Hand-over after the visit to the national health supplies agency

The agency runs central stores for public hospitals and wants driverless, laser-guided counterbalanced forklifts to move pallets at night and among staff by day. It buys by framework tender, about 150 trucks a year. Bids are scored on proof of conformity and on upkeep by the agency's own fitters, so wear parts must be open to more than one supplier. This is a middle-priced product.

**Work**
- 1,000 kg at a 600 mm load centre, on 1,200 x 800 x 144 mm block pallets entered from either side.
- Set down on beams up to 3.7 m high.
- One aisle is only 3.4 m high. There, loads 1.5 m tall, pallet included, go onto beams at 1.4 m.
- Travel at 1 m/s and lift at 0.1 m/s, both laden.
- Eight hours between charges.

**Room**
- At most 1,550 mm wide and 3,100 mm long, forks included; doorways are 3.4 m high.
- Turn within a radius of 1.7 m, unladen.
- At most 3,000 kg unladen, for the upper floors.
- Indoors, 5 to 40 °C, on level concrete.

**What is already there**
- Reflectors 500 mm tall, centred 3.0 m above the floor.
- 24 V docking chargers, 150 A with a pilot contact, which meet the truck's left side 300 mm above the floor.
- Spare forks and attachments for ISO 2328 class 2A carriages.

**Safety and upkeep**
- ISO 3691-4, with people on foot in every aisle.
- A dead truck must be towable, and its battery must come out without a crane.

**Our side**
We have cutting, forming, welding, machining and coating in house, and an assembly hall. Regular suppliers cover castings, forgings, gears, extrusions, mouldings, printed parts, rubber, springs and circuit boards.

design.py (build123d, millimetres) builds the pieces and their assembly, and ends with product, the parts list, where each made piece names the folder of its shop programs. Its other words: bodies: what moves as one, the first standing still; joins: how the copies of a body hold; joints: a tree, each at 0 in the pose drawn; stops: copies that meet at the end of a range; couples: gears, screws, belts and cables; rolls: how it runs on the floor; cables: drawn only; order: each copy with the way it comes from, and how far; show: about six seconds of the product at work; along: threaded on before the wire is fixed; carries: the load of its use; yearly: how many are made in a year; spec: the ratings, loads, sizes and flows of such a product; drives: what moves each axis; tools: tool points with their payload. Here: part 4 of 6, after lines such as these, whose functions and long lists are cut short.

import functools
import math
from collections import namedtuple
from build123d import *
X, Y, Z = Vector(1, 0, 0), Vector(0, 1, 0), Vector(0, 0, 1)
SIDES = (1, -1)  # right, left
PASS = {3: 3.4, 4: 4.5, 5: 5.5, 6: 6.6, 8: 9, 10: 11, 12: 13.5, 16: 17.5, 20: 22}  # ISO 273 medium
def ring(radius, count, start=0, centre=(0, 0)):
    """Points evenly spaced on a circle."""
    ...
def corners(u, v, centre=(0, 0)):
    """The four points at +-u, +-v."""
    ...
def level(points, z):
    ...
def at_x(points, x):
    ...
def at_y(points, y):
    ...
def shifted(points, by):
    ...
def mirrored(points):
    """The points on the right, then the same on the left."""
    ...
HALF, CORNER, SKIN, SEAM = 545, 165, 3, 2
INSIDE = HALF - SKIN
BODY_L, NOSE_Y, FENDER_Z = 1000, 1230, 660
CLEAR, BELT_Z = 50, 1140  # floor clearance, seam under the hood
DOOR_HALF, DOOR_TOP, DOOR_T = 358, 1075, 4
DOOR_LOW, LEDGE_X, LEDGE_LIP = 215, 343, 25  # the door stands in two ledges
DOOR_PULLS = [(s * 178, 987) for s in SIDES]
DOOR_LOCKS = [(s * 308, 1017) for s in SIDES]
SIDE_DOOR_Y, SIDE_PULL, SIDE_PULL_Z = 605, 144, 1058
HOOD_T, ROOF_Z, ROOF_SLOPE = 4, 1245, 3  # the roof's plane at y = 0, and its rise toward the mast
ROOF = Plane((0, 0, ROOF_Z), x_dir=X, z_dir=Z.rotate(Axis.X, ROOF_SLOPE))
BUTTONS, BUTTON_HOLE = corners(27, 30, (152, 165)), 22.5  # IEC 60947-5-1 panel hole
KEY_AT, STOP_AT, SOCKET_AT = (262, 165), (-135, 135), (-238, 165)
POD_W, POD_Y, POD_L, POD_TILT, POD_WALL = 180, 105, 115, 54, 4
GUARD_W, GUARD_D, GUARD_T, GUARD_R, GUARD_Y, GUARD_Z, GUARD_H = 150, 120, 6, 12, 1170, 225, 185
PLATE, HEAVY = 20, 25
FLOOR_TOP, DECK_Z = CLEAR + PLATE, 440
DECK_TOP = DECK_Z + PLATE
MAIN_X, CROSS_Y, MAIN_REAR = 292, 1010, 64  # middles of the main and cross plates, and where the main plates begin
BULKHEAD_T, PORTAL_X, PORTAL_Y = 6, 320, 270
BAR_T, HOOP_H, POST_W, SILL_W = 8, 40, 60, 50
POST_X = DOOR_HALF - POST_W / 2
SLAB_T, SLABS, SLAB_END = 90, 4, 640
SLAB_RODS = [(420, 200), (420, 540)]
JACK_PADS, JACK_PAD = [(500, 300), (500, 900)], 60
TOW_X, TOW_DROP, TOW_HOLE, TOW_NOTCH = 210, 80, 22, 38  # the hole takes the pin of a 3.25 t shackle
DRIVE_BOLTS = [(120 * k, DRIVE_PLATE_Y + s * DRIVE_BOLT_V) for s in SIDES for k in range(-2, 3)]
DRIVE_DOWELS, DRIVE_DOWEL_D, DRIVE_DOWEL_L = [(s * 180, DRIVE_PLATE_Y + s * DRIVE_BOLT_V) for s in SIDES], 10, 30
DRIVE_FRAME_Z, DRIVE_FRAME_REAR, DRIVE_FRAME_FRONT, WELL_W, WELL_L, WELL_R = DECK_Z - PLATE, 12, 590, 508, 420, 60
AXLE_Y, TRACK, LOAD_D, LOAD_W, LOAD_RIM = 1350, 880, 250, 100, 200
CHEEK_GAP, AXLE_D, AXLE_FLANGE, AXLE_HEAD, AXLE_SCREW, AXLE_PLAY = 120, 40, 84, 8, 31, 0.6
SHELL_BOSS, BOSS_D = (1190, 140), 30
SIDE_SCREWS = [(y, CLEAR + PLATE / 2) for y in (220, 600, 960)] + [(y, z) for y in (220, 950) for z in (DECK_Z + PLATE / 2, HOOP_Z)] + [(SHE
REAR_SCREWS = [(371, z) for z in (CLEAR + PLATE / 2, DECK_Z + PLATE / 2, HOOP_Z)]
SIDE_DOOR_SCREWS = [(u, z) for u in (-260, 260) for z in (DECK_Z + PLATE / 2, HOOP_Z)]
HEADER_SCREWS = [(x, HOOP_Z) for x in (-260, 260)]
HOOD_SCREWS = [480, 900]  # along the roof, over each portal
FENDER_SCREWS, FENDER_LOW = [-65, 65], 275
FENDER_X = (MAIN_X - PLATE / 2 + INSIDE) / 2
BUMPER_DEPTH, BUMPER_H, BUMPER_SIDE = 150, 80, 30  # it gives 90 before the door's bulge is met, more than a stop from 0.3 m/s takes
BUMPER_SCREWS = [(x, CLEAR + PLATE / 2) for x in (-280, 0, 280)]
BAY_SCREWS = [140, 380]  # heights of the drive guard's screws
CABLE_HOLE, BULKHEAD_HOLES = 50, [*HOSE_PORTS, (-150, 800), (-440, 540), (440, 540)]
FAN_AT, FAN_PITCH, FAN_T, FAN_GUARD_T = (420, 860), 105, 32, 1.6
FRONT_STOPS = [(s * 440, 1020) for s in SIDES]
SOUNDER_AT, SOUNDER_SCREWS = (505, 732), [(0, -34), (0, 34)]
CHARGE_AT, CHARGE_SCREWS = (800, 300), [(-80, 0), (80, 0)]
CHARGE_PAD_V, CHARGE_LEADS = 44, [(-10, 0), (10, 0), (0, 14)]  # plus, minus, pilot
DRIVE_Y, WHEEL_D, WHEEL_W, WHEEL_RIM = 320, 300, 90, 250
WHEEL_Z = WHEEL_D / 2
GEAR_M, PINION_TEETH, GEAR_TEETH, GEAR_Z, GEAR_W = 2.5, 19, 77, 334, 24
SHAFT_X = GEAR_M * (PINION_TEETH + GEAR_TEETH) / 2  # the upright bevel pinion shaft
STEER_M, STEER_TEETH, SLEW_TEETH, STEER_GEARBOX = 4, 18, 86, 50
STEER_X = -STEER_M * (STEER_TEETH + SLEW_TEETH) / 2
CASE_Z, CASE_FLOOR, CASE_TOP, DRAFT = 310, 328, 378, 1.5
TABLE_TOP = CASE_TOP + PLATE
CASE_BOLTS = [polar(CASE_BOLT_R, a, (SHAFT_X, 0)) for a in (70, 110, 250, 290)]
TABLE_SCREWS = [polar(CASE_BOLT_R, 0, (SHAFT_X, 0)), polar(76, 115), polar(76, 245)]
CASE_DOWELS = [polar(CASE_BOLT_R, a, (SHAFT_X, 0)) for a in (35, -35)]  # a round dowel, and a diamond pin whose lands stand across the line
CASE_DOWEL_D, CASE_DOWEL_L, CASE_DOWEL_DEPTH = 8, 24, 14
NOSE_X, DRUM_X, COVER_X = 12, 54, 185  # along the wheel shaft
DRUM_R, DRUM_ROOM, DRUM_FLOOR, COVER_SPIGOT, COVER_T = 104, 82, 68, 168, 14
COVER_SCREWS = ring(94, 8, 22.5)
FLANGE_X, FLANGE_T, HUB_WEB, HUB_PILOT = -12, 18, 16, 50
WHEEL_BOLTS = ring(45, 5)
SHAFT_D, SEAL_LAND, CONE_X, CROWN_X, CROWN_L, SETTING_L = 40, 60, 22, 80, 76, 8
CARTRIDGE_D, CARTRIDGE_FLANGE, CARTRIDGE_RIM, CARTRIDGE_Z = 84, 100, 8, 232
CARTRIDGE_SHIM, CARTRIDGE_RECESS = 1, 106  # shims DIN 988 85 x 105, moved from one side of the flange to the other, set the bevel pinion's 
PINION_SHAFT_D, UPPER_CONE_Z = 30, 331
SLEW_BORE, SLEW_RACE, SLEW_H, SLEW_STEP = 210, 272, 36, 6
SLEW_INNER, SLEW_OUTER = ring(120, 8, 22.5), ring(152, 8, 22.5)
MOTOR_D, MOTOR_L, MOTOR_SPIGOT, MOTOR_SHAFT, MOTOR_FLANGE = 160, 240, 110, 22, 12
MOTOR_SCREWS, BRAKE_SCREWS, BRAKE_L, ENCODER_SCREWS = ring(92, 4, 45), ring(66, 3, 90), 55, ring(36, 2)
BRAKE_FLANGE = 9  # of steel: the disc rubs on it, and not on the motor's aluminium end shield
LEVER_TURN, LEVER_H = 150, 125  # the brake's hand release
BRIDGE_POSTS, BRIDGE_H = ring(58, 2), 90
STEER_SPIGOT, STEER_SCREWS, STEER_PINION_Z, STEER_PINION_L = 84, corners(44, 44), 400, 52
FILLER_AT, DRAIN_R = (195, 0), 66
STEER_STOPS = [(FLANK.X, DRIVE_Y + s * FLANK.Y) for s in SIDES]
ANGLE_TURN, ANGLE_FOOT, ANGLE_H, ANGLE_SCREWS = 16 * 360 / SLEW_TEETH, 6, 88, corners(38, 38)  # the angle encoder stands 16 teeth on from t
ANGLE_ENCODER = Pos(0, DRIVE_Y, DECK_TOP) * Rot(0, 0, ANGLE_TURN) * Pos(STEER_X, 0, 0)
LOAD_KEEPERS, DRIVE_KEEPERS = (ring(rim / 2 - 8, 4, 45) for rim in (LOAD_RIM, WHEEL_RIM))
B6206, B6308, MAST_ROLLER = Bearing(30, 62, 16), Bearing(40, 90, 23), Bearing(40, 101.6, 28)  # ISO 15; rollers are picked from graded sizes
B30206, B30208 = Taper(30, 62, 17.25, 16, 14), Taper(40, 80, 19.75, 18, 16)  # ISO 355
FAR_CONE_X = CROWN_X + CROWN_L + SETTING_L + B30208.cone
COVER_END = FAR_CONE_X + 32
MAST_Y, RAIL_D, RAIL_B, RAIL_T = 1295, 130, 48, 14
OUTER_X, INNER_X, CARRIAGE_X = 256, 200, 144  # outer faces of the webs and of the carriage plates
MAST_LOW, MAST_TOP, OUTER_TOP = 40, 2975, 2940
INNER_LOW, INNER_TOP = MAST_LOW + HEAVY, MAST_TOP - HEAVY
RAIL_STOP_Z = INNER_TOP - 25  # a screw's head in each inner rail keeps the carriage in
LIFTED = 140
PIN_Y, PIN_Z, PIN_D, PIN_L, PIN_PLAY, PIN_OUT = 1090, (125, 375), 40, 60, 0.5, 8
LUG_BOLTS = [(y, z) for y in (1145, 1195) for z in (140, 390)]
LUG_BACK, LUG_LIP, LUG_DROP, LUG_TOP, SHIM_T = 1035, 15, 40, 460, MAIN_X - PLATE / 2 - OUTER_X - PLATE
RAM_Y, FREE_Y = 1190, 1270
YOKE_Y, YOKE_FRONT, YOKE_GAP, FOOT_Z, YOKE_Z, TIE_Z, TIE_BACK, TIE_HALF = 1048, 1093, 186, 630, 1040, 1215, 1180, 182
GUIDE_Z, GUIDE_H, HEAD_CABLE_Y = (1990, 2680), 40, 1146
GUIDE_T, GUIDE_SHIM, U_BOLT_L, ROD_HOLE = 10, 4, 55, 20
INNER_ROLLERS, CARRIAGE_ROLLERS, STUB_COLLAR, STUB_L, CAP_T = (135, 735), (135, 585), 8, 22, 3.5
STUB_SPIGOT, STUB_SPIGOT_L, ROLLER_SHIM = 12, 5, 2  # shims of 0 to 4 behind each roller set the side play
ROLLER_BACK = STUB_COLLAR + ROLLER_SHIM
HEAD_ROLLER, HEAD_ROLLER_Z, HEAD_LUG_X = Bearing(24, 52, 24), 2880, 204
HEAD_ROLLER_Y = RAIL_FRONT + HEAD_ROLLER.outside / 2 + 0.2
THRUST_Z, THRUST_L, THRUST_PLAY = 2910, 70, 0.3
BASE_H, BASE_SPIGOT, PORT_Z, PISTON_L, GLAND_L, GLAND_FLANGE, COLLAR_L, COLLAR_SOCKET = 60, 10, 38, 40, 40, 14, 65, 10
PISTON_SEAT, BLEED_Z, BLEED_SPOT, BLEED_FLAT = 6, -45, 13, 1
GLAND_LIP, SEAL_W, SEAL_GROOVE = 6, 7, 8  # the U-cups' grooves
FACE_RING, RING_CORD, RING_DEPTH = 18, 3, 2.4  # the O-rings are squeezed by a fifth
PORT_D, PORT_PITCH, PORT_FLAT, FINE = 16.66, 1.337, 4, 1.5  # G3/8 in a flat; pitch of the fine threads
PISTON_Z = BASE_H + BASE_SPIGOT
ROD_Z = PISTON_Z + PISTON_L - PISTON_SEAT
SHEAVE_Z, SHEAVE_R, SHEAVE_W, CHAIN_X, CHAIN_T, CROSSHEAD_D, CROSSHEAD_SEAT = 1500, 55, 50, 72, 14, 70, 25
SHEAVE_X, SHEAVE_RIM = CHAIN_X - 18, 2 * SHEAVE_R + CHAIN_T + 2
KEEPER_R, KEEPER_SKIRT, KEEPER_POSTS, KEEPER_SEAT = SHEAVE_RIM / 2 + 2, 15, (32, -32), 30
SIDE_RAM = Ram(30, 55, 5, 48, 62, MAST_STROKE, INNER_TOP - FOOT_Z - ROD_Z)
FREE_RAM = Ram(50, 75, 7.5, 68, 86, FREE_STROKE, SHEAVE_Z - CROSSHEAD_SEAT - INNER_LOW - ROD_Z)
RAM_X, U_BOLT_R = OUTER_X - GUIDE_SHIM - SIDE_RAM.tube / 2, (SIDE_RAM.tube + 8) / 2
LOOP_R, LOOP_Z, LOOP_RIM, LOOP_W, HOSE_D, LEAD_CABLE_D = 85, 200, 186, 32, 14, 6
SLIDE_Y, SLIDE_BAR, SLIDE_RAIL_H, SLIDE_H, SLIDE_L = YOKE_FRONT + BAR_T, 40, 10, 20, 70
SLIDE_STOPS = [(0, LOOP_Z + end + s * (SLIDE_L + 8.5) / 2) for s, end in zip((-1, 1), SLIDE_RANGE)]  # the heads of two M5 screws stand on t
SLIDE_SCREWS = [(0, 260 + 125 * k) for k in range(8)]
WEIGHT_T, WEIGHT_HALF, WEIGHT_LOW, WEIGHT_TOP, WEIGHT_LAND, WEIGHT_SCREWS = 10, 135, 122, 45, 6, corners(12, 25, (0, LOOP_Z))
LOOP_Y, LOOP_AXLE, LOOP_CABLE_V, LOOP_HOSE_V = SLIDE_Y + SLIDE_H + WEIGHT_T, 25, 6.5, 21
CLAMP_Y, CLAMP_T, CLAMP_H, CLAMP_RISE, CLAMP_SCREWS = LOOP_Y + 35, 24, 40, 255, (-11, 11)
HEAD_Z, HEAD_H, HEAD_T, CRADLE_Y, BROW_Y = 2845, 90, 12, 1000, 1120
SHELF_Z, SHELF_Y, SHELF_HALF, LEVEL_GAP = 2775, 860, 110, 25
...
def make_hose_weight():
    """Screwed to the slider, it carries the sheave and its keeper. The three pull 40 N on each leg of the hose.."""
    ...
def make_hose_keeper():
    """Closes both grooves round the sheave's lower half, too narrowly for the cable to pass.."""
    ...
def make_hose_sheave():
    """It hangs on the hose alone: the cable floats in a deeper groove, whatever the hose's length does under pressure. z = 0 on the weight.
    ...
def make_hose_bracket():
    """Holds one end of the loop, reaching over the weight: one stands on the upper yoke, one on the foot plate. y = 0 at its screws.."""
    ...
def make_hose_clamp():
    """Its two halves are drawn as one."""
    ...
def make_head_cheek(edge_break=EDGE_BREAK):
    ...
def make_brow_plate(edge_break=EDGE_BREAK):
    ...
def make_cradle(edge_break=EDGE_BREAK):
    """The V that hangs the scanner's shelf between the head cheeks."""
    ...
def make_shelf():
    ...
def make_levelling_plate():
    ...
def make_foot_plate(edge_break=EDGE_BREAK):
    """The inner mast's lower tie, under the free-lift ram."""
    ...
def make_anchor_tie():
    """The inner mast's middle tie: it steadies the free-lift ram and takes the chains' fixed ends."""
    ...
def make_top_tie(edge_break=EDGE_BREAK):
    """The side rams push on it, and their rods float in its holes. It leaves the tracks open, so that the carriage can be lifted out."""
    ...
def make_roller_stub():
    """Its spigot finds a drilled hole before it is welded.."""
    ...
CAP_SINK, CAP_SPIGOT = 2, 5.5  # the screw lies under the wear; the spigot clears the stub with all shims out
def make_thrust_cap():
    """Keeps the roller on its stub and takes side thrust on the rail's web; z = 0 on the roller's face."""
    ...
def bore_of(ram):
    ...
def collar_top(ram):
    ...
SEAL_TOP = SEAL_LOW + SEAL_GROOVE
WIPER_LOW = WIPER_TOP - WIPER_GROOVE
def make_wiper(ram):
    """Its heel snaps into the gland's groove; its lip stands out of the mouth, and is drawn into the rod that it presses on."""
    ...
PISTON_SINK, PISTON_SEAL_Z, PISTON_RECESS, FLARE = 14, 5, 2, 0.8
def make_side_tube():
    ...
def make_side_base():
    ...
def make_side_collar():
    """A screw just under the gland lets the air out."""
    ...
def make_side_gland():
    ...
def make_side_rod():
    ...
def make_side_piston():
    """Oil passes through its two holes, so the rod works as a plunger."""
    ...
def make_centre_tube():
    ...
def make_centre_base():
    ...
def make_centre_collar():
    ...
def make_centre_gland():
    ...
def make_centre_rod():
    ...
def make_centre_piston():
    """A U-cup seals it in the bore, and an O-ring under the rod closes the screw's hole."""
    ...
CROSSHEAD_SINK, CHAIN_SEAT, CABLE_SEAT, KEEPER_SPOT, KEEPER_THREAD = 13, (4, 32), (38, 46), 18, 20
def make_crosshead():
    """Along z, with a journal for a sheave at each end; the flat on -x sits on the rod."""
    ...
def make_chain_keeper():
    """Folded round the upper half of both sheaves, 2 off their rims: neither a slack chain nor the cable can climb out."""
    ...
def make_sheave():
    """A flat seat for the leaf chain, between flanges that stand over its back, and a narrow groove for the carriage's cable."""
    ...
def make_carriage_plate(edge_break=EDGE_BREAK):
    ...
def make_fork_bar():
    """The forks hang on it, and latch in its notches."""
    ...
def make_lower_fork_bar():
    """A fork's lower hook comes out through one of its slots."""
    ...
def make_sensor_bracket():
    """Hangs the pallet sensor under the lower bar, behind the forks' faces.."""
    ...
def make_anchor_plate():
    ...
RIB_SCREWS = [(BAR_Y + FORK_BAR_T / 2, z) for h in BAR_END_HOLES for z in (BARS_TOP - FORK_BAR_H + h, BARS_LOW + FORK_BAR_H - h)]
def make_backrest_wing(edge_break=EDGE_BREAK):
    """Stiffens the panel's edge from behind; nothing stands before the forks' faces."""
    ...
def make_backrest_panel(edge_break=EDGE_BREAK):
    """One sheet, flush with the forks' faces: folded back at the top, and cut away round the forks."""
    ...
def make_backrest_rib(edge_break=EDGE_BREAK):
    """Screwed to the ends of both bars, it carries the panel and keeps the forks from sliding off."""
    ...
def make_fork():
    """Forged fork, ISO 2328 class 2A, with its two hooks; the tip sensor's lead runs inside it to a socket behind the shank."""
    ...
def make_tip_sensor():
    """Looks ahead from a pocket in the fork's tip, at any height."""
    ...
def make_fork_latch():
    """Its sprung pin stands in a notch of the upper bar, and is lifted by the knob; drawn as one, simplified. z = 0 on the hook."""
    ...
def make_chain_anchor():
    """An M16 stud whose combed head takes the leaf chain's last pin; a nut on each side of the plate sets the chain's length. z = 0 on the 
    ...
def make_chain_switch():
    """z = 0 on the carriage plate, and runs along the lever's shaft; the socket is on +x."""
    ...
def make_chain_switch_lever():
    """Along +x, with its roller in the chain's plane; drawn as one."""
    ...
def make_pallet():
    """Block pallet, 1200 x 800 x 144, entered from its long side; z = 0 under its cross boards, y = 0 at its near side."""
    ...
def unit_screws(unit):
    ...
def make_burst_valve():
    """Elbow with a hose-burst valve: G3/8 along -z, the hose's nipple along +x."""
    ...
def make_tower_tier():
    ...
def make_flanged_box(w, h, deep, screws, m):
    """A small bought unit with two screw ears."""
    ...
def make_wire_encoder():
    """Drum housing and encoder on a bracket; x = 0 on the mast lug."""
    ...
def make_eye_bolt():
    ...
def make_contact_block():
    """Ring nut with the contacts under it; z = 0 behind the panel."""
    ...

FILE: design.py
def make_fan_guard():
    with BuildPart() as guard:
        with BuildSketch():
            for radius in range(58, 10, -8):
                Circle(radius)
                Circle(radius - 1.6, mode=Mode.SUBTRACT)
            for angle in (45, -45):
                Rectangle(140, 3, rotation=angle)
            with Locations(corners(FAN_PITCH / 2, FAN_PITCH / 2)):
                Circle(5)
                Circle(2.25, mode=Mode.SUBTRACT)
        extrude(amount=FAN_GUARD_T)
    return guard.part


def make_charging_plate():
    with BuildPart() as plate:
        with BuildSketch():
            RectangleRounded(200, 140, 8)
        extrude(amount=16)
        drill(level(CHARGE_SCREWS, 0), Z, 6, 12)
        boss(level(CHARGE_LEADS, 0), -Z, 10, 20)
    return plate.part

def make_charging_pad(width=34):
    with BuildPart() as pad:
        with BuildSketch():
            RectangleRounded(170, width, 6)
        extrude(amount=4)
    return pad.part


def make_bumper():
    """Foam cushion with a switch strip in it, on a carrier that follows both rear corners; y = 0 on the floor plate's edge."""
    side, gap = HALF + BUMPER_SIDE, SKIN + 1
    with BuildPart() as bumper:
        with BuildSketch(Plane.XY.offset(CLEAR - 4)):
            outline(*both_ways((side, -BUMPER_DEPTH, CORNER + 70), (side, CORNER, 10)))
        extrude(amount=BUMPER_H)
        fillet(bumper.edges().filter_by(Plane.XY), 8)
        with BuildSketch(Plane.XY.offset(CLEAR - 4)):
            outline(*both_ways((DOOR_HALF - 2, 0), (DOOR_HALF - 2, -gap), (HALF + 1, -gap, CORNER + 1), (HALF + 1, CORNER + 1)))
        extrude(amount=BUMPER_H, mode=Mode.SUBTRACT)
        drill(at_y(BUMPER_SCREWS, 0), -Y, PASS[8], BUMPER_DEPTH)
        drill(at_y(BUMPER_SCREWS, -8), -Y, 16, BUMPER_DEPTH)
        drill(at_y(mirrored(REAR_SCREWS[:1]), 0), -Y, 18, 2 * gap)  # room for the shells' screws
    return bumper.part


def make_grommet(hole, wall):
    bore, rim = hole - 8, hole + hole // 8
    with BuildPart() as grommet:
        revolve(section((bore, -2.5, 1), (rim, -2.5, 1), (rim, 0), (hole, 0), (hole, wall), (rim, wall), (rim, wall + 2.5, 1), (bore, wall + 2.5, 1)), Axis.Z)
    return grommet.part


# ================================================================ standard parts
HEADS = {3: 5.5, 4: 7, 5: 8.5, 6: 10, 8: 13, 10: 16, 12: 18, 16: 24, 20: 30}  # ISO 4762, and the flats of ISO 4032
KEYS = {3: 2.5, 4: 3, 5: 4, 6: 5, 8: 6, 10: 8, 12: 10, 16: 14, 20: 17}


@functools.cache
def make_screw(standard, m, length):
    """The face that bears on the work is at z = 0, and the shank points to -z."""
    head = {"ISO4762": [(m, 0), (HEADS[m], 0), (HEADS[m], m, m / 10), (0, m)],
            "ISO7380": [(m, 0), (1.75 * m, 0), (1.75 * m, 0.1 * m), (1.5 * m, 0.3 * m), (0.9 * m, 0.55 * m), (0, 0.55 * m)],
            "ISO7380-2": [(m, 0), (2.27 * m, 0), (2.27 * m, 0.2 * m), (1.6 * m, 0.2 * m), (1.4 * m, 0.38 * m), (0.9 * m, 0.55 * m), (0, 0.55 * m)],
            "ISO10642": [(m, -0.62 * m), (2.24 * m, 0), (0, 0)],
            "ISO4026": [(m, 0), (0, 0)]}[standard]
    with BuildPart() as screw:
        revolve(section((0, -length), (m, -length, min(0.6, 0.12 * m)), *head), Axis.Z)
        with BuildSketch(Plane.XY.offset(head[-1][1])):
            RegularPolygon(KEYS[m] / 2 if standard == "ISO4762" else 0.3 * m, 6, major_radius=False)
        extrude(amount=-0.4 * m, mode=Mode.SUBTRACT)
    return screw.part


def make_hexagon_screw(m, length):
    """ISO 4017, threaded up to its head."""
    with BuildPart() as screw:
        with BuildSketch():
            RegularPolygon(HEADS[m] / 2, 6, major_radius=False)
        extrude(amount=round(0.66 * m, 1))
        revolve(section((0, -length), (m, -length, 0.6), (m, 0), (0, 0)), Axis.Z)
    return screw.part


SHOULDER_SCREWS = {10: (8, 13, 16, 7), 16: (12, 18, 24, 11)}  # ISO 7379: thread and its length, head and its height


def make_shoulder_screw(d, length):
    """The shoulder seats at z = 0, and the thread points to -z."""
    m, thread, head, high = SHOULDER_SCREWS[d]
    with BuildPart() as screw:
        revolve(section((0, -thread), (m, -thread, 0.6), (m, 0), (d - 0.03, 0), (d - 0.03, length), (head, length), (head, length + high, 0.8), (0, length + high)), Axis.Z)
        with BuildSketch(Plane.XY.offset(length + high)):
            RegularPolygon(d / 4, 6, major_radius=False)
        extrude(amount=-0.6 * high, mode=Mode.SUBTRACT)
    return screw.part


def make_nut(m, height):
    with BuildPart() as nut:
        with BuildSketch():
            RegularPolygon((8 if m == 5 else HEADS[m]) / 2, 6, major_radius=False)
            Circle(m / 2, mode=Mode.SUBTRACT)
        extrude(amount=height)
    return nut.part


def make_round(d, length, bore=0):
    """Threaded rod, dowel, washer, insert or spacer, from z = 0 to length."""
    with BuildPart() as part:
        with BuildSketch():
            Circle(d / 2)
            if bore:
                Circle(bore / 2, mode=Mode.SUBTRACT)
        extrude(amount=length)
    return part.part


def make_circlip(groove, outside, t):
    with BuildPart() as clip:
        with BuildSketch():
            Circle(outside / 2)
            Circle(groove / 2, mode=Mode.SUBTRACT)
            with Locations((0, -outside / 2)):
                Rectangle(4, outside, mode=Mode.SUBTRACT)
        extrude(amount=t)
    return clip.part


def make_o_ring(bore, cord):
    with BuildPart() as o_ring:
        Torus((bore + cord) / 2, cord / 2)
    return o_ring.part


def make_oil_plug():
    with BuildPart() as plug:
        revolve(section((0, -12), (16, -12, 1), (16, 0), (21, 0), (21, 3), (0, 3)), Axis.Z)
        with BuildSketch(Plane.XY.offset(3)):
            RegularPolygon(4, 6, major_radius=False)
        extrude(amount=-7.5, mode=Mode.SUBTRACT)
    return plug.part


def make_standoff(m, flats, length):
    with BuildPart() as standoff:
        with BuildSketch():
            RegularPolygon(flats / 2, 6, major_radius=False)
        extrude(amount=length)
        boss([(0, 0, 0)], -Z, m, m + 3)
        drill([(0, 0, length)], -Z, m, m + 5)
    return standoff.part


def make_tapping_screw():
    with BuildPart() as screw:
        revolve(section((0, -13), (2.9, -11), (2.9, 0), (5.6, 0), (5.6, 2.2, 0.8), (0, 2.2)), Axis.Z)
    return screw.part


# ================================================================ where things stand
DRIVE = Pos(0, DRIVE_Y, 0)
WHEEL_AXIS = DRIVE * at((0, 0, WHEEL_Z), X, Y)
BEVEL_AXIS = DRIVE * Pos(SHAFT_X, 0, 0)
CASE_PINS = [DRIVE * Pos(*p, CASE_TOP - depth) for p, depth in zip(CASE_DOWELS, (CASE_DOWEL_L / 2, CASE_DOWEL_DEPTH))]
MOTOR = DRIVE * Pos(0, 0, TABLE_TOP)
BRAKE = MOTOR * Pos(0, 0, MOTOR_L + BRAKE_FLANGE)
ENCODER = BRAKE * Pos(0, 0, BRAKE_L)
BRIDGE = ENCODER * Pos(0, 0, BRIDGE_H)
GLANDS = [BRIDGE * Pos(0, 0, SKIN), Pos(ARCH_X, DRIVE_Y, ARCH_Z)]
STEERING = Pos(STEER_X, DRIVE_Y, DECK_TOP)
STEER_TURN = Rot(0, 0, 180 / STEER_TEETH)
STEER_PINION = Pos(STEER_X, DRIVE_Y, STEER_PINION_Z) * STEER_TURN
AXLES = [at((s * TRACK / 2, AXLE_Y, LOAD_D / 2), s * X, Y) for s in SIDES]
CHEEKS = [s * (TRACK / 2 + t * (CHEEK_GAP + PLATE) / 2) for s in SIDES for t in (-1, 1)]
FLIP = Rot(180, 0, 0)
HANDED = [Rot(0, 0, 0), Rot(0, 0, 180)]
CARRIAGE = Pos(0, 0, LIFTED)
SIDE_RAMS = [Pos(s * RAM_X, RAM_Y, FOOT_Z) for s in SIDES]
CENTRE_RAM = Pos(0, FREE_Y, INNER_LOW)
PLUNGER = CENTRE_RAM * Pos(0, 0, LIFTED / 2)
CROSSHEAD_AT = Vector(0, FREE_Y, SHEAVE_Z + LIFTED / 2)
SHEAVES = [at(CROSSHEAD_AT + s * SHEAVE_X * X, s * X, Z) for s in SIDES]
STUBS = [at((s * x, MAST_Y, z), s * X, Z) for x, heights in ((INNER_X, INNER_ROLLERS), (CARRIAGE_X, [z + LIFTED for z in CARRIAGE_ROLLERS])) for s in SIDES for z in heights]
SLACK_SWITCHES = [CARRIAGE * at((s * (CARRIAGE_X - HEAVY), SLACK_Y, SLACK_Z), -s * X, Y) for s in SIDES]
RAIL_STOPS = [at((s * (INNER_X - RAIL_T), MAST_Y, RAIL_STOP_Z), -s * X) for s in SIDES]
ROLLER_FACE = ROLLER_BACK + MAST_ROLLER.width
HEAD_STUDS = [at((s * HEAD_LUG_X, HEAD_ROLLER_Y, HEAD_ROLLER_Z), s * X, Z) for s in SIDES]
THRUST_SCREWS = [at((s * OUTER_X, MAST_Y, THRUST_Z), s * X, Y) for s in SIDES]
U_BOLTS = [Pos(s * RAM_X, RAM_Y, z) * turn for s, turn in zip(SIDES, HANDED) for z in GUIDE_Z]
U_BOLT_SEATS = [bolt * at((OUTER_X + GUIDE_T - RAM_X, s * U_BOLT_R, 0), X, Y) for bolt in U_BOLTS for s in SIDES]
BLEEDS = [ram * turn * at((SIDE_RAM.collar / 2 - BLEED_FLAT, 0, collar_top(SIDE_RAM) + BLEED_Z), X) for ram, turn in zip(SIDE_RAMS, HANDED)]
HOSE_SHEAVE = at((0, LOOP_Y, LOOP_Z), Y, X)
CLAMP_Z = [YOKE_Z + HEAVY + CLAMP_RISE, INNER_LOW + CLAMP_RISE]  # the loop's fixed end, on the right, and its moving end
ANCHORS = [Pos(s * CHAIN_X, y, z + HEAVY) for y, z in ((FREE_Y - SHEAVE_R, TIE_Z), (FREE_Y + SHEAVE_R, ANCHOR_Z + LIFTED)) for s in SIDES]
UPPER_BAR = CARRIAGE * Pos(0, BAR_Y, BARS_TOP - FORK_BAR_H)
SENSOR = CARRIAGE * at((0, BAR_Y + FORK_BAR_T + WING_T, SENSOR_Z), Y, X)
FORK_BOX = CARRIAGE * Pos(0, FORK_BOX_Y, ANCHOR_Z + HEAVY)
VALVES = [place * at((0, PORT_FLAT - ram.tube / 2, PORT_Z), -Y, Z) for place, ram in zip((*SIDE_RAMS, CENTRE_RAM), (SIDE_RAM, SIDE_RAM, FREE_RAM))]
HOOD = Location(ROOF)
CLEVISES = [HOOD * Pos(s * PORTAL_X, CLEVIS_V, -HOOD_T) for s in SIDES]
BRACE_ENDS = [[Vector(s * p.X, p.Y, p.Z) for p in (BRACE_FOOT, BRACE_TOP)] for s in SIDES]
ROD_ENDS = [at(a, b - a, (b - a).cross(X).cross(b - a)) for foot, top in BRACE_ENDS for a, b in ((foot, top), (top, foot))]
POD = HOOD * Pos(0, POD_Y, 0)
SCREEN = POD * Location(POD_PLANE)
PANEL = Location(crosswise(PORTAL_Y - PANEL_T))
BOARD = PANEL * Pos(*BOARD_AT, BOARD_LIFT)
BATTERY = Pos(0, SIDE_DOOR_Y, DECK_TOP + RUNNER_H)
PACK = Pos(0, PACK_Y, 0)
FAN = at((FAN_AT[0], BODY_L - BULKHEAD_T, FAN_AT[1]), -Y, X)
SOUNDER = at((SOUNDER_AT[0], BODY_L, SOUNDER_AT[1]), Y, X)
JUNCTION = at((JUNCTION_AT[0], BROW_Y, JUNCTION_AT[1]), -Y, X)
CHARGER = at((-HALF, *CHARGE_AT), -X, Y)
NAV = Pos(0, NAV_Y, LEVEL_Z + CLEVIS_T)
GUARD_X = HALF + GUARD_W / 2
# Each scanner has its blind side to the body: the rear one sees behind, and those at the sides see along their flank and across the forks' lane.
# The truck travels with its forks 300 up, where the pallet passes over their plane; with the forks lower it only creeps, to pick up or set down.
SCANNERS = [*[Pos(s * (GUARD_X + SCANNER_OUT), GUARD_Y, SCANNER_Z) * Rot(0, 0, s * 90) for s in SIDES], Pos(REAR_SCANNER)]
SCANNER_WASHERS = [scanner * at(p, Y) for scanner in SCANNERS[:2] for p in at_y(SCANNER_SCREWS, SCANNER_D / 2 + BRACKET_T)]
SIDE_DOORS = [Pos(s * INSIDE, SIDE_DOOR_Y, 0) * turn for s, turn in zip(SIDES, HANDED)]
PULLS = [*[at((x, SKIN - DOOR_T, z), -Y, X) for x, z in DOOR_PULLS], *[door * at((SKIN, s * SIDE_PULL, SIDE_PULL_Z), X, Y) for door in SIDE_DOORS for s in SIDES]]
STOPS = [HOOD * Pos(*STOP_AT, 0), *[at((x, BODY_L, z), Y, X) for x, z in FRONT_STOPS]]
SWITCHES = [HOOD * Pos(*p, 0) for p in (*BUTTONS, KEY_AT)]
HOOD_WASHERS = [HOOD * Pos(*p, 0) for p in mirrored([(PORTAL_X, v) for v in HOOD_SCREWS])]
TYRE_WASHERS = [wheel * Pos(*p, width / 2) for wheel, width, spots in (*[(axle, LOAD_W, LOAD_KEEPERS) for axle in AXLES], (WHEEL_AXIS, WHEEL_W, DRIVE_KEEPERS)) for p in spots]
BAY_WASHERS = [at((x, MAIN_REAR - SKIN, z), -Y) for x, z in mirrored([(MAIN_X, z) for z in BAY_SCREWS])]
SLAB_ROD_L, SLAB_TOP = 400, FLOOR_TOP + SLABS * SLAB_T


def stacked(places, *moves):
    """Each of places, moved on by each of moves; a number is a move along its z."""
    return [place * (move if isinstance(move, Location) else Pos(0, 0, move)) for place in places for move in moves]


def driven(spots, way, frame=Pos()):
    """Places for screws whose heads bear at spots and whose shanks point along way."""
    return [frame * at(p, -way) for p in spots]


def on_sides(points, x, inward=True):
    return [p for s in SIDES for p in driven(at_x(points, s * x), -s * X if inward else s * X)]


Screws = namedtuple("Screws", "standard m length places")
SCREWS = {
    "Axle screw": Screws("ISO4762", 8, 25, [p for axle in AXLES for p in driven(level(ring(AXLE_SCREW, 2), CHEEK_GAP / 2 + PLATE + AXLE_HEAD), -Z, axle)]),
    "Tyre screw": Screws("ISO7380", 8, 16, stacked(TYRE_WASHERS, 2)),
    "Drive guard screw": Screws("ISO7380", 6, 12, stacked(BAY_WASHERS, 1.6)),
    "Cover screw": Screws("ISO4762", 8, 30, driven(level(COVER_SCREWS, COVER_X + COVER_T), -Z, WHEEL_AXIS)),
    "Shaft end screw": Screws("ISO4762", 12, 25, [WHEEL_AXIS * Pos(0, 0, FAR_CONE_X + END_SCREW_SEAT), BEVEL_AXIS * Pos(0, 0, GEAR_Z + GEAR_W + END_SCREW_SEAT)]),
    "Wheel bolt": Screws("ISO4762", 12, 30, driven(level(WHEEL_BOLTS, FLANGE_X - HUB_WEB), Z, WHEEL_AXIS)),
    "Case bolt": Screws("ISO4762", 12, 100, driven(level(CASE_BOLTS, TABLE_TOP - SINK), -Z, DRIVE)),
    "Turntable screw": Screws("ISO4762", 12, 30, driven(level(TABLE_SCREWS, TABLE_TOP - SINK), -Z, DRIVE)),
    "Motor screw": Screws("ISO4762", 8, 25, driven(level(MOTOR_SCREWS, MOTOR_FLANGE), -Z, MOTOR)),
    "Brake screw": Screws("ISO4762", 6, 75, driven(level(BRAKE_SCREWS, BRAKE_L), -Z, BRAKE)),
    "Encoder screw": Screws("ISO4762", 4, 10, driven(level(ENCODER_SCREWS, 3), -Z, ENCODER)),
    "Ring gear screw": Screws("ISO4762", 10, 40, driven(level(SLEW_OUTER, SLEW_H - 11), -Z, MOTOR)),
    "Slewing race screw": Screws("ISO4762", 10, 40, driven(level(SLEW_INNER, DECK_TOP), -Z, DRIVE)),
    "Drive plate bolt": Screws("ISO4762", 12, 35, driven(level(DRIVE_BOLTS, DECK_TOP), -Z)),
    "Bridge screw": Screws("ISO7380", 6, 12, driven(level(BRIDGE_POSTS, SKIN), -Z, BRIDGE)),
    "Cable bracket screw": Screws("ISO4762", 5, 8, driven(at_y(ARCH_SCREWS, PORTAL_Y + SKIN), -Y)),
    "Pinion set screw": Screws("ISO4026", 8, 12, driven([(-MOTOR_SHAFT / 2 - 12, 0, SET_SCREW_Z)], X, STEER_PINION)),
    "Steering motor screw": Screws("ISO4762", 8, 25, driven(level(STEER_SCREWS, MOTOR_FLANGE), -Z, STEERING)),
    "Angle encoder screw": Screws("ISO4762", 6, 16, driven(level(ANGLE_SCREWS, ANGLE_FOOT), -Z, ANGLE_ENCODER)),
    "Thrust cap screw": Screws("ISO10642", 10, 25, [stub * Pos(0, 0, ROLLER_FACE + CAP_T - CAP_SINK) for stub in STUBS]),
    "Rail stop screw": Screws("ISO4762", 10, 16, stacked(RAIL_STOPS, 2)),
    "Piston screw": Screws("ISO4762", 12, 40, [ram * at((0, 0, PISTON_Z + PISTON_SINK), -Z) for ram in (*SIDE_RAMS, PLUNGER)]),
    "Bleed screw": Screws("ISO4762", 6, 6, stacked(BLEEDS, 1)),
    "Side ram screw": Screws("ISO4762", 12, 40, [ram * at((0, 0, -HEAVY), -Z) for ram in SIDE_RAMS]),
    "Hose rail screw": Screws("ISO4762", 5, 12, driven(at_y(SLIDE_SCREWS, SLIDE_Y + SLIDE_RAIL_H - SLIDE_SINK), -Y)),
    "Hose stop screw": Screws("ISO4762", 5, 16, driven(at_y(SLIDE_STOPS, SLIDE_Y + SLIDE_RAIL_H), -Y)),
    "Hose weight screw": Screws("ISO10642", 5, 16, driven(at_y(WEIGHT_SCREWS, LOOP_Y - (WEIGHT_SINK - 2.24 * 5) / 2), -Y)),
    "Hose clamp screw": Screws("ISO4762", 6, 30, [at((s * (LOOP_R + CLAMP_T / 2 + WING_T), CLAMP_Y, z + dz), s * X) for s, z in zip(SIDES, CLAMP_Z) for dz in CLAMP_SCREWS]),
    "Centre ram screw": Screws("ISO4762", 12, 25, driven([(0, FREE_Y, MAST_LOW + SINK)], Z)),
    "Crosshead screw": Screws("ISO4762", 12, 60, driven([CROSSHEAD_AT + CROSSHEAD_SINK * Z], -Z)),
    "Keeper screw": Screws("ISO4762", 8, 55, driven([CROSSHEAD_AT + (x, 0, KEEPER_R + SKIN) for x in KEEPER_POSTS], -Z)),
    "Chain switch screw": Screws("ISO4762", 5, 40, [p for switch in SLACK_SWITCHES for p in driven(level(SLACK_SCREWS, SLACK_BODY), -Z, switch)]),
    "Mast bolt": Screws("ISO4762", 16, 45, on_sides(LUG_BOLTS, OUTER_X, False)),
    "Wire encoder screw": Screws("ISO4762", 6, 16, driven(at_x(WIRE_SCREWS, -OUTER_X - PLATE - UNIT_FOOT), X)),
    "Backrest screw": Screws("ISO4762", 12, 25, [CARRIAGE * p for p in on_sides(RIB_SCREWS, BAR_HALF + WING_T)]),
    "Sensor screw": Screws("ISO4762", 5, 12, driven(level(SENSOR_SCREWS, UNIT_FOOT), -Z, SENSOR)),
    "Sensor bracket screw": Screws("ISO4762", 6, 16, driven(at_y(HOLDER_SCREWS, BAR_Y + FORK_BAR_T + WING_T), -Y, CARRIAGE)),
    "Lamp screw": Screws("ISO4762", 5, 20, driven(level(shifted(SPOT_SCREWS, SPOT_AT) + shifted(TOWER_SCREWS, TOWER_AT), SHELF_Z + HEAD_T), -Z)),
    "Navigation scanner screw": Screws("ISO4762", 6, 25, driven(level(NAV_SCREWS, -CLEVIS_T), Z, NAV)),
    "Levelling screw": Screws("ISO4017", 8, 50, driven(level(LEVEL_SCREWS, LEVEL_Z + CLEVIS_T), -Z)),
    "Junction screw": Screws("ISO4762", 5, 16, [p for box in (JUNCTION, FORK_BOX) for p in driven(level(JUNCTION_SCREWS, UNIT_FOOT), -Z, box)]),
    "Clevis screw": Screws("ISO4762", 12, 35, [p for clevis in CLEVISES for p in driven(level(CLEVIS_SCREWS, CLEVIS_T), -Z, clevis)]),
    "Clevis bolt": Screws("ISO4762", 20, 70, on_sides([(BRACE_FOOT.Y, BRACE_FOOT.Z)], PORTAL_X + EAR_GAP / 2 + HEAD_T)),
    "Head bolt": Screws("ISO4762", 20, 80, on_sides([(BRACE_TOP.Y, BRACE_TOP.Z)], OUTER_X + PLATE)),
    "Pack bolt": Screws("ISO4762", 10, 30, driven(level(PACK_BOLTS, DECK_TOP + 12), -Z, PACK)),
    "Track screw": Screws("ISO4762", 8, 20, driven(level(RUNNER_BOLTS, DECK_TOP + RUNNER_T), -Z)),
    "Battery bolt": Screws("ISO4762", 10, 55, driven(level(BATTERY_BOLTS, DECK_TOP + KEEP_H), -Z)),
    "Battery stop screw": Screws("ISO4762", 12, 20, driven(level([BATTERY_STOP], DECK_TOP), -Z)),
    "Unit screw": Screws("ISO4762", 5, 12, driven(level([p for unit in UNITS.values() for p in shifted(unit_screws(unit), unit.at)], UNIT_FOOT), -Z, PANEL)),
    "Board screw": Screws("ISO4762", 3, 8, driven(level(BOARD_HOLES, BOARD_T), -Z, BOARD)),
    "Plate screw": Screws("ISO4762", 8, 20, driven(level(PANEL_SCREWS, 0), -Z, PANEL)),
    "Fan screw": Screws("ISO4762", 4, 40, driven(level(corners(FAN_PITCH / 2, FAN_PITCH / 2), FAN_T + FAN_GUARD_T), -Z, FAN)),
    "Sounder screw": Screws("ISO4762", 4, 12, driven(level(SOUNDER_SCREWS, UNIT_FOOT), -Z, SOUNDER)),
    "Scanner screw": Screws("ISO4017", 6, 16, stacked(SCANNER_WASHERS, 1.6)),
    "Scanner bracket screw": Screws("ISO7380-2", 6, 12, driven(mirrored(at_y(shifted(BRACKET_SCREWS, (GUARD_X, GUARD_Z)), GUARD_Y + GUARD_D / 2)), -Y)),
    "Rear scanner screw": Screws("ISO7380-2", 6, 12, driven(at_y(SCANNER_SCREWS, SCANNER_D / 2 + HANGER_T), -Y, SCANNERS[2])),
    "Hanger bolt": Screws("ISO4762", 8, 20, driven(level(HANGER_BOLTS, DRIVE_FRAME_Z - HANGER_T), Z)),
    "Guard screw": Screws("ISO7380", 6, 10, on_sides(GUARD_SCREWS, INSIDE, False)),
    "Charging plate screw": Screws("ISO7380", 6, 12, driven(level(CHARGE_SCREWS, -SKIN), Z, CHARGER)),
    "Shell screw": Screws("ISO7380-2", 6, 12, on_sides(SIDE_SCREWS, HALF) + driven(at_y(mirrored(REAR_SCREWS) + HEADER_SCREWS, 0), Y)),
    "Fender screw": Screws("ISO7380", 6, 10, driven(mirrored([(FENDER_X + x, y, z) for y, z in ((BODY_L + SKIN, FENDER_TOP - 12), (NOSE_Y, DECK_Z + PLATE / 2)) for x in FENDER_SCREWS]), -Y)),
    "Side door screw": Screws("ISO7380-2", 6, 12, on_sides(shifted(SIDE_DOOR_SCREWS, (SIDE_DOOR_Y, 0)), HALF)),
    "Door screw": Screws("ISO7380", 8, 16, driven(at_y(DOOR_LOCKS, SKIN - DOOR_T - 2), Y)),
    "Bumper screw": Screws("ISO4762", 8, 20, driven(at_y(BUMPER_SCREWS, SKIN - 8), Y)),
    "Pod screw": Screws("ISO7380", 5, 12, driven(level(POD_SCREWS, -HOOD_T), Z, HOOD)),
    "Socket screw": Screws("ISO7380", 5, 16, driven(level(shifted(SOCKET_SCREWS, SOCKET_AT), 6), -Z, HOOD)),
    "Hood screw": Screws("ISO7380", 6, 16, stacked(HOOD_WASHERS, 1.6)),
}


def screws(name):
    kind = SCREWS[name]
    screw = make_hexagon_screw(kind.m, kind.length) if kind.standard == "ISO4017" else make_screw(*kind[:3])
    return [place * screw for place in kind.places]


def placed(piece, places):
    return [place * piece for place in places]


def across(x, y=0, z=0):
    return [Pos(s * x, y, z) for s in SIDES]


def handed(x, y, z=0):
    return [place * turn for place, turn in zip(across(x, y, z), HANDED)]


def turned(z):
    return Pos(0, 0, z) * FLIP


LOAD_BEARINGS = stacked(AXLES, -LOAD_W / 2, LOAD_W / 2 - B6308.width)
SHEAVE_BEARINGS = stacked(SHEAVES, 0, SHEAVE_W - B6206.width)
WHEEL_BEARINGS = stacked([WHEEL_AXIS], turned(CONE_X + B30208.width), FAR_CONE_X - B30208.width)
PINION_BEARINGS = stacked([BEVEL_AXIS], turned(CARTRIDGE_Z + B30206.width), UPPER_CONE_Z - B30206.width)
SIDE_GLANDS, CENTRE_GLAND = stacked(SIDE_RAMS, collar_top(SIDE_RAM)), stacked([CENTRE_RAM], collar_top(FREE_RAM))
TOWER = [Pos(*TOWER_AT, SHELF_Z - TOWER_BASE - k * TOWER_TIER) for k in range(4)]
SLAB_POSTS = [Pos(*p, 0) for p in mirrored(SLAB_RODS)]
GROMMETS = [*[at((x, BODY_L, z), -Y) for x, z in BULKHEAD_HOLES], *[at((x, PORTAL_Y, z), -Y) for x, z in PANEL_HOLES]]

if __name__ == "__main__":
    tier, contacts = make_tower_tier(), make_contact_block()
    assembly = Compound(children=[
        Pos() * make_floor_plate(),  # Floor plate-1
        Pos() * make_deck(),  # Deck-1
        *placed(make_main_plate(), across(MAIN_X)),  # Main plate
        *placed(make_mast_pin(), [at((s * (MAIN_X + PLATE / 2 + PIN_OUT), PIN_Y, z), -s * X) for s in SIDES for z in PIN_Z]),  # Mast pin
        *placed(make_jack_pad(), [Pos(*p, 0) for p in mirrored(JACK_PADS)]),  # Jack pad
        Pos() * make_drive_frame(),  # Drive frame-1

        *placed(make_tow_eye(), across(TOW_X)),  # Tow eye
        Pos() * make_drive_plate(),  # Drive plate-1
        *placed(make_round(DRIVE_DOWEL_D, DRIVE_DOWEL_L), [Pos(*p, DECK_Z - DRIVE_DOWEL_L / 2) for p in DRIVE_DOWELS]),  # Drive plate dowel
        Pos(0, CROSS_Y, 0) * make_cross_plate(),  # Cross plate-1
        *placed(make_outrigger_plate(), across(INSIDE - OUTRIGGER_W / 2, CROSS_Y)),  # Outrigger plate
        *placed(make_wheel_cheek(), [Pos(x, 0, 0) for x in CHEEKS]),  # Wheel cheek
        *placed(make_portal(), across(PORTAL_X)),  # Portal
        Pos() * make_bulkhead(),  # Bulkhead-1
        *placed(make_gusset(), across(MAIN_X - PLATE / 2 + 6)),  # Gusset
        *placed(make_door_post(), handed(POST_X, SKIN + BAR_T / 2)),  # Door post
        *placed(make_sill_post(), handed(DOOR_HALF - SILL_W / 2, SKIN + BAR_T / 2)),  # Sill post
        *placed(make_door_ledge(), across(LEDGE_X)),  # Door ledge
        *placed(make_steering_stop(), [Pos(*p, 0) for p in STEER_STOPS]),  # Steering stop
        *placed(make_shell_boss(), [at((s * (INSIDE - BOSS_L), *SHELL_BOSS), s * X) for s in SIDES]),  # Shell boss
        Pos() * make_drive_guard(),  # Drive guard-1
        *placed(make_round(12, 1.6, 6.4), BAY_WASHERS),  # Drive guard washer
        Pos() * make_hoop(),  # Hoop-1
        *placed(make_counterweight(), [Pos(0, 0, FLOOR_TOP + SLAB_T * (k + (s < 0))) * Rot(0, 180 * (s < 0), 0) for s in SIDES for k in range(SLABS)]),  # Counterweight
        *placed(make_round(20, -SLAB_ROD_L), stacked(SLAB_POSTS, CLEAR + SLAB_ROD_L + 3)),  # Counterweight stud
        *placed(make_round(37, 3, 21), stacked(SLAB_POSTS, SLAB_TOP)),  # Counterweight washer
        *placed(make_nut(20, 18), stacked(SLAB_POSTS, SLAB_TOP + 3)),  # Counterweight nut
        *placed(make_load_hub(), AXLES),  # Load hub
        *placed(make_tyre(LOAD_D, LOAD_W, LOAD_RIM), AXLES),  # Load tyre
        *placed(make_round(24, 2, 8.4), TYRE_WASHERS),  # Tyre washer
        *placed(ball_ring(B6308, True), LOAD_BEARINGS),  # Load bearing outer
        *placed(ball_ring(B6308, False), LOAD_BEARINGS),  # Load bearing inner
        *placed(make_axle_spacer(), stacked(AXLES, -LOAD_W / 2 - AXLE_SPACER_L, LOAD_W / 2)),  # Axle spacer
        *placed(make_axle_pin(), stacked(AXLES, CHEEK_GAP / 2 + PLATE)),  # Axle pin
        DRIVE * make_bevel_case(),  # Bevel case-1
        DRIVE * make_gear_case(),  # Gear case-1
        DRIVE * make_turntable(),  # Turntable-1
        CASE_PINS[0] * make_round(CASE_DOWEL_D, CASE_DOWEL_L),  # Case dowel-1
        CASE_PINS[1] * make_diamond_pin(),  # Diamond pin-1
        WHEEL_AXIS * make_bearing_cover(),  # Bearing cover-1
        WHEEL_AXIS * make_wheel_shaft(),  # Wheel shaft-1
        WHEEL_AXIS * make_key(SHAFT_D, *CROWN_KEY),  # Crown key-1
        WHEEL_AXIS * make_crown_wheel(),  # Crown wheel-1
        WHEEL_AXIS * Pos(0, 0, CONE_X + B30208.cone) * make_shaft_spacer(),  # Shaft spacer-1
        WHEEL_AXIS * Pos(0, 0, CROWN_X + CROWN_L) * make_setting_ring(),  # Setting ring-1
        *placed(make_cup(B30208), WHEEL_BEARINGS),  # Wheel bearing cup
        *placed(make_cone(B30208), WHEEL_BEARINGS),  # Wheel bearing cone
        *placed(make_end_plate(), [WHEEL_AXIS * Pos(0, 0, FAR_CONE_X), BEVEL_AXIS * Pos(0, 0, GEAR_Z + GEAR_W)]),  # End plate
        WHEEL_AXIS * Pos(0, 0, NOSE_X) * make_lip_seal(SEAL_LAND, B30208.outside, 8),  # Wheel seal-1
        WHEEL_AXIS * turned(COVER_END) * make_end_cap(),  # End cap-1
        WHEEL_AXIS * Pos(0, -DRAIN_R, COVER_X + COVER_T) * make_oil_plug(),  # Drain plug-1
        MOTOR * Pos(*FILLER_AT, 0) * make_oil_plug(),  # Breather plug-1
        WHEEL_AXIS * make_drive_hub(),  # Drive hub-1
        WHEEL_AXIS * make_tyre(WHEEL_D, WHEEL_W, WHEEL_RIM),  # Drive tyre-1
        BEVEL_AXIS * make_cartridge(),  # Cartridge-1
        *placed(make_round(105, CARTRIDGE_SHIM, 85), stacked([BEVEL_AXIS], CASE_Z - CARTRIDGE_RIM - 2 * CARTRIDGE_SHIM, CASE_Z - CARTRIDGE_SHIM)),  # Cartridge shim
        BEVEL_AXIS * Pos(0, 0, WHEEL_Z) * make_bevel_pinion(),  # Bevel pinion-1
        BEVEL_AXIS * Pos(0, 0, WHEEL_Z) * make_key(PINION_SHAFT_D, *PINION_KEY),  # Pinion key-1
        *placed(make_cup(B30206), PINION_BEARINGS),  # Pinion bearing cup
        *placed(make_cone(B30206), PINION_BEARINGS),  # Pinion bearing cone
        BEVEL_AXIS * Pos(0, 0, CARTRIDGE_Z + B30206.cone) * make_pinion_spacer(),  # Pinion spacer-1
        BEVEL_AXIS * Pos(0, 0, GEAR_Z) * make_reduction_gear(),  # Reduction gear-1
        DRIVE * Pos(0, 0, GEAR_Z) * make_motor_pinion(),  # Motor pinion-1
        DRIVE * Pos(0, 0, GEAR_Z - 1.2) * make_circlip(21, 27, 1.2),  # Pinion circlip-1
        MOTOR * make_traction_motor(),  # Traction motor-1
        MOTOR * make_traction_rotor(),  # Traction rotor-1
        BRAKE * make_brake(),  # Brake-1
        BRAKE * make_brake_disc(),  # Brake disc-1
        BRAKE * Rot(0, 0, LEVER_TURN) * make_brake_lever(),  # Brake lever-1
        *placed(make_standoff(6, 10, BRIDGE_H), [ENCODER * Pos(*p, 0) for p in BRIDGE_POSTS]),  # Bridge post
        BRIDGE * make_cable_bridge(),  # Cable bridge-1
        Pos(ARCH_X, 0, 0) * make_cable_bracket(),  # Cable bracket-1
        *placed(make_cable_gland(), GLANDS),  # Cable gland
        *placed(make_gland_nut(), stacked(GLANDS, turned(-SKIN))),  # Gland nut
        ENCODER * make_motor_encoder(),  # Motor encoder-1
        ENCODER * make_encoder_disc(),  # Encoder disc-1
        MOTOR * make_slewing_gear(),  # Slewing gear-1
        MOTOR * make_slewing_race(),  # Slewing race-1
        STEERING * make_steering_motor(),  # Steering motor-1
        STEERING * STEER_TURN * make_steering_shaft(),  # Steering shaft-1
        STEER_PINION * make_steering_pinion(),  # Steering pinion-1
        ANGLE_ENCODER * make_angle_encoder(),  # Angle encoder-1
        ANGLE_ENCODER * STEER_TURN * make_measuring_gear(),  # Measuring gear-1
        *placed(make_outer_rail(), stacked(handed(OUTER_X, MAST_Y), Rot(0, 0, 90))),  # Outer rail
        *placed(make_mast_lug(), across(OUTER_X + PLATE / 2)),  # Mast lug
        *placed(make_mast_shim(), across(OUTER_X + PLATE + SHIM_T / 2)),  # Mast shim
        Pos(0, 0, FOOT_Z - HEAVY) * make_foot_yoke(),  # Foot yoke-1
        Pos(0, 0, YOKE_Z) * make_upper_yoke(),  # Upper yoke-1
        *placed(make_ram_guide(), [Pos(s * (OUTER_X + GUIDE_T / 2), 0, z) for s in SIDES for z in GUIDE_Z]),  # Ram guide
        *placed(make_guide_shim(), stacked(U_BOLTS, Pos((SIDE_RAM.tube + GUIDE_SHIM) / 2, 0, 0))),  # Guide shim
        *placed(make_u_bolt(), U_BOLTS),  # U-bolt
        *placed(make_round(16, 1.6, 8.4), U_BOLT_SEATS),  # U-bolt washer
        *placed(make_nut(8, 6.8), stacked(U_BOLT_SEATS, 1.6)),  # U-bolt nut
        *placed(make_roller_lug(), across(HEAD_LUG_X + HEAVY / 2)),  # Roller lug
        *placed(make_head_roller(), stacked(HEAD_STUDS, -HEAD_ROLLER.width - 1)),  # Head roller
        *placed(make_head_roller_stud(), HEAD_STUDS),  # Head roller stud
        *placed(make_nut(20, JAM_T), stacked(HEAD_STUDS, HEAVY)),  # Head roller nut
        *placed(make_screw("ISO4026", 16, THRUST_L), stacked(THRUST_SCREWS, INNER_X + THRUST_PLAY + THRUST_L - OUTER_X)),  # Thrust screw
        *placed(make_nut(16, 8), THRUST_SCREWS),  # Thrust nut
        Pos() * make_hose_bar(),  # Hose bar-1
        Pos() * make_hose_rail(),  # Hose rail-1
        Pos() * make_hose_slider(),  # Hose slider-1
        Pos() * make_hose_weight(),  # Hose weight-1
        Pos() * make_hose_keeper(),  # Hose keeper-1
        HOSE_SHEAVE * make_hose_sheave(),  # Hose sheave-1
        HOSE_SHEAVE * make_shoulder_screw(10, LOOP_AXLE),  # Hose sheave screw-1
        *placed(make_hose_bracket(), [Pos(s * (LOOP_R + (CLAMP_T + WING_T) / 2), CLAMP_Y, z - CLAMP_RISE) * turn for s, z, turn in zip(SIDES, CLAMP_Z, HANDED)]),  # Hose bracket
        *placed(make_hose_clamp(), [Pos(s * LOOP_R, 0, z) for s, z in zip(SIDES, CLAMP_Z)]),  # Hose clamp
        *placed(make_head_cheek(), across(OUTER_X + PLATE / 2)),  # Head cheek
        Pos() * make_brow_plate(),  # Brow plate-1
        Pos() * make_cradle(),  # Cradle-1
        Pos() * make_shelf(),  # Shelf-1
        *placed(make_inner_rail(), stacked(handed(INNER_X, MAST_Y), Rot(0, 0, 90))),  # Inner rail
        Pos() * make_foot_plate(),  # Foot plate-1
        Pos() * make_anchor_tie(),  # Anchor tie-1
        Pos() * make_top_tie(),  # Top tie-1
        *placed(make_round(20, 2, 10.5), RAIL_STOPS),  # Rail stop washer
        *placed(make_roller_stub(), STUBS),  # Roller stub
        *placed(make_round(50, ROLLER_SHIM, MAST_ROLLER.bore), stacked(STUBS, STUB_COLLAR)),  # Roller shim
        *placed(ball_ring(MAST_ROLLER, True), stacked(STUBS, ROLLER_BACK)),  # Mast roller
        *placed(ball_ring(MAST_ROLLER, False), stacked(STUBS, ROLLER_BACK)),  # Mast roller inner
        *placed(make_thrust_cap(), stacked(STUBS, ROLLER_FACE)),  # Thrust cap
        *placed(make_side_base(), SIDE_RAMS),  # Side base
        *placed(make_side_tube(), stacked(SIDE_RAMS, BASE_H)),  # Side tube
        *placed(make_side_collar(), [gland * turn for gland, turn in zip(SIDE_GLANDS, HANDED)]),  # Side collar
        *placed(make_round(11, 1, 6.7), BLEEDS),  # Bleed seal
        *placed(make_side_gland(), SIDE_GLANDS),  # Side gland
        *placed(make_o_ring(SIDE_RAM.thread, RING_CORD), stacked(SIDE_GLANDS, -RING_DEPTH / 2)),  # Side O-ring
        *placed(make_lip_seal(SIDE_RAM.rod, SIDE_RAM.rod + 10, SEAL_W, FLARE), stacked(SIDE_GLANDS, turned(SEAL_TOP))),  # Side rod seal
        *placed(make_wiper(SIDE_RAM), stacked(SIDE_GLANDS, WIPER_LOW)),  # Side wiper
        *placed(make_side_rod(), stacked(SIDE_RAMS, ROD_Z)),  # Side rod
        *placed(make_shoulder_screw(16, HEAVY + 0.2), across(RAM_X, RAM_Y, INNER_TOP)),  # Rod screw
        *placed(make_side_piston(), stacked(SIDE_RAMS, PISTON_Z)),  # Side piston
        CENTRE_RAM * make_centre_base(),  # Centre base-1
        CENTRE_RAM * Pos(0, 0, BASE_H) * make_centre_tube(),  # Centre tube-1
        *placed(make_centre_collar(), CENTRE_GLAND),  # Centre collar
        *placed(make_centre_gland(), CENTRE_GLAND),  # Centre gland
        *placed(make_o_ring(FREE_RAM.thread, RING_CORD), stacked(CENTRE_GLAND, -RING_DEPTH / 2)),  # Centre O-ring
        *placed(make_lip_seal(FREE_RAM.rod, FREE_RAM.rod + 10, SEAL_W, FLARE), stacked(CENTRE_GLAND, turned(SEAL_TOP))),  # Centre rod seal
        *placed(make_wiper(FREE_RAM), stacked(CENTRE_GLAND, WIPER_LOW)),  # Centre wiper
        PLUNGER * Pos(0, 0, ROD_Z) * make_centre_rod(),  # Centre rod-1
        PLUNGER * Pos(0, 0, PISTON_Z) * make_centre_piston(),  # Centre piston-1
        PLUNGER * turned(PISTON_Z + PISTON_SEAL_Z + SEAL_GROOVE) * make_lip_seal(bore_of(FREE_RAM) - 10, bore_of(FREE_RAM), SEAL_W, FLARE),  # Piston seal-1
        PLUNGER * Pos(0, 0, ROD_Z - RING_DEPTH / 2) * make_o_ring(FACE_RING, RING_CORD),  # Piston O-ring-1
        *placed(make_burst_valve(), VALVES),  # Burst valve
        at(CROSSHEAD_AT, X, Z) * make_crosshead(),  # Crosshead-1
        *placed(make_sheave(), SHEAVES),  # Sheave
        *placed(ball_ring(B6206, True), SHEAVE_BEARINGS),  # Sheave bearing outer
        *placed(ball_ring(B6206, False), SHEAVE_BEARINGS),  # Sheave bearing inner
        *placed(make_circlip(28.6, 36, 1.5), stacked(SHEAVES, SHEAVE_W)),  # Sheave circlip
        Pos(CROSSHEAD_AT) * make_chain_keeper(),  # Chain keeper-1
        *placed(make_round(16, KEEPER_R - KEEPER_SEAT, 8.4), [Pos(CROSSHEAD_AT + (x, 0, KEEPER_SEAT)) for x in KEEPER_POSTS]),  # Keeper spacer
        *placed(make_chain_switch(), SLACK_SWITCHES),  # Chain switch
        *placed(make_chain_switch_lever(), [switch * Rot(0, 0, -s * (90 + SLACK_LEAN)) for s, switch in zip(SIDES, SLACK_SWITCHES)]),  # Chain switch lever
        *placed(make_chain_anchor(), ANCHORS),  # Chain anchor
        *placed(make_nut(16, 14.8), stacked(ANCHORS, turned(-HEAVY))),  # Anchor nut
        *placed(make_nut(16, 8), ANCHORS),  # Anchor lock nut
        *placed(make_carriage_plate(), across(CARRIAGE_X - HEAVY / 2, 0, LIFTED)),  # Carriage plate
        UPPER_BAR * make_fork_bar(),  # Fork bar-1
        CARRIAGE * Pos(0, BAR_Y, BARS_LOW + FORK_BAR_H) * Rot(0, 180, 0) * make_lower_fork_bar(),  # Lower fork bar-1
        CARRIAGE * make_sensor_bracket(),  # Sensor bracket-1
        CARRIAGE * make_anchor_plate(),  # Anchor plate-1
        *placed(make_fork(), across(FORK_X, 0, LIFTED)),  # Fork
        *placed(make_tip_sensor(), across(FORK_X, 0, LIFTED)),  # Tip sensor
        *placed(make_fork_latch(), across(FORK_X, LATCH_Y, LIFTED + BARS_TOP + HOOK_H)),  # Fork latch
        *placed(make_backrest_wing(), across(REST_HALF - WING_T / 2, 0, LIFTED)),  # Backrest wing
        CARRIAGE * make_backrest_panel(),  # Backrest panel-1
        *placed(make_backrest_rib(), across(RIB_X, 0, LIFTED)),  # Backrest rib
        SENSOR * make_flanged_box(60, SENSOR_H, SENSOR_D, SENSOR_SCREWS, 5),  # Pallet sensor-1
        UPPER_BAR * at((WIRE_X, 0, 30), -Y, Z) * make_eye_bolt(),  # Wire eye-1
        Pos(-OUTER_X - PLATE, 0, 0) * make_wire_encoder(),  # Wire encoder-1
        CARRIAGE * Pos(0, FACE_Y + 16, FORK_Z) * make_pallet(),  # Pallet-1
        *placed(make_nut(8, 6.8), [Pos(*p, 0) * place for place in (turned(LEVEL_Z), Pos(0, 0, SHELF_Z + HEAD_T)) for p in LEVEL_SCREWS]),  # Levelling nut
        Pos() * make_levelling_plate(),  # Levelling plate-1
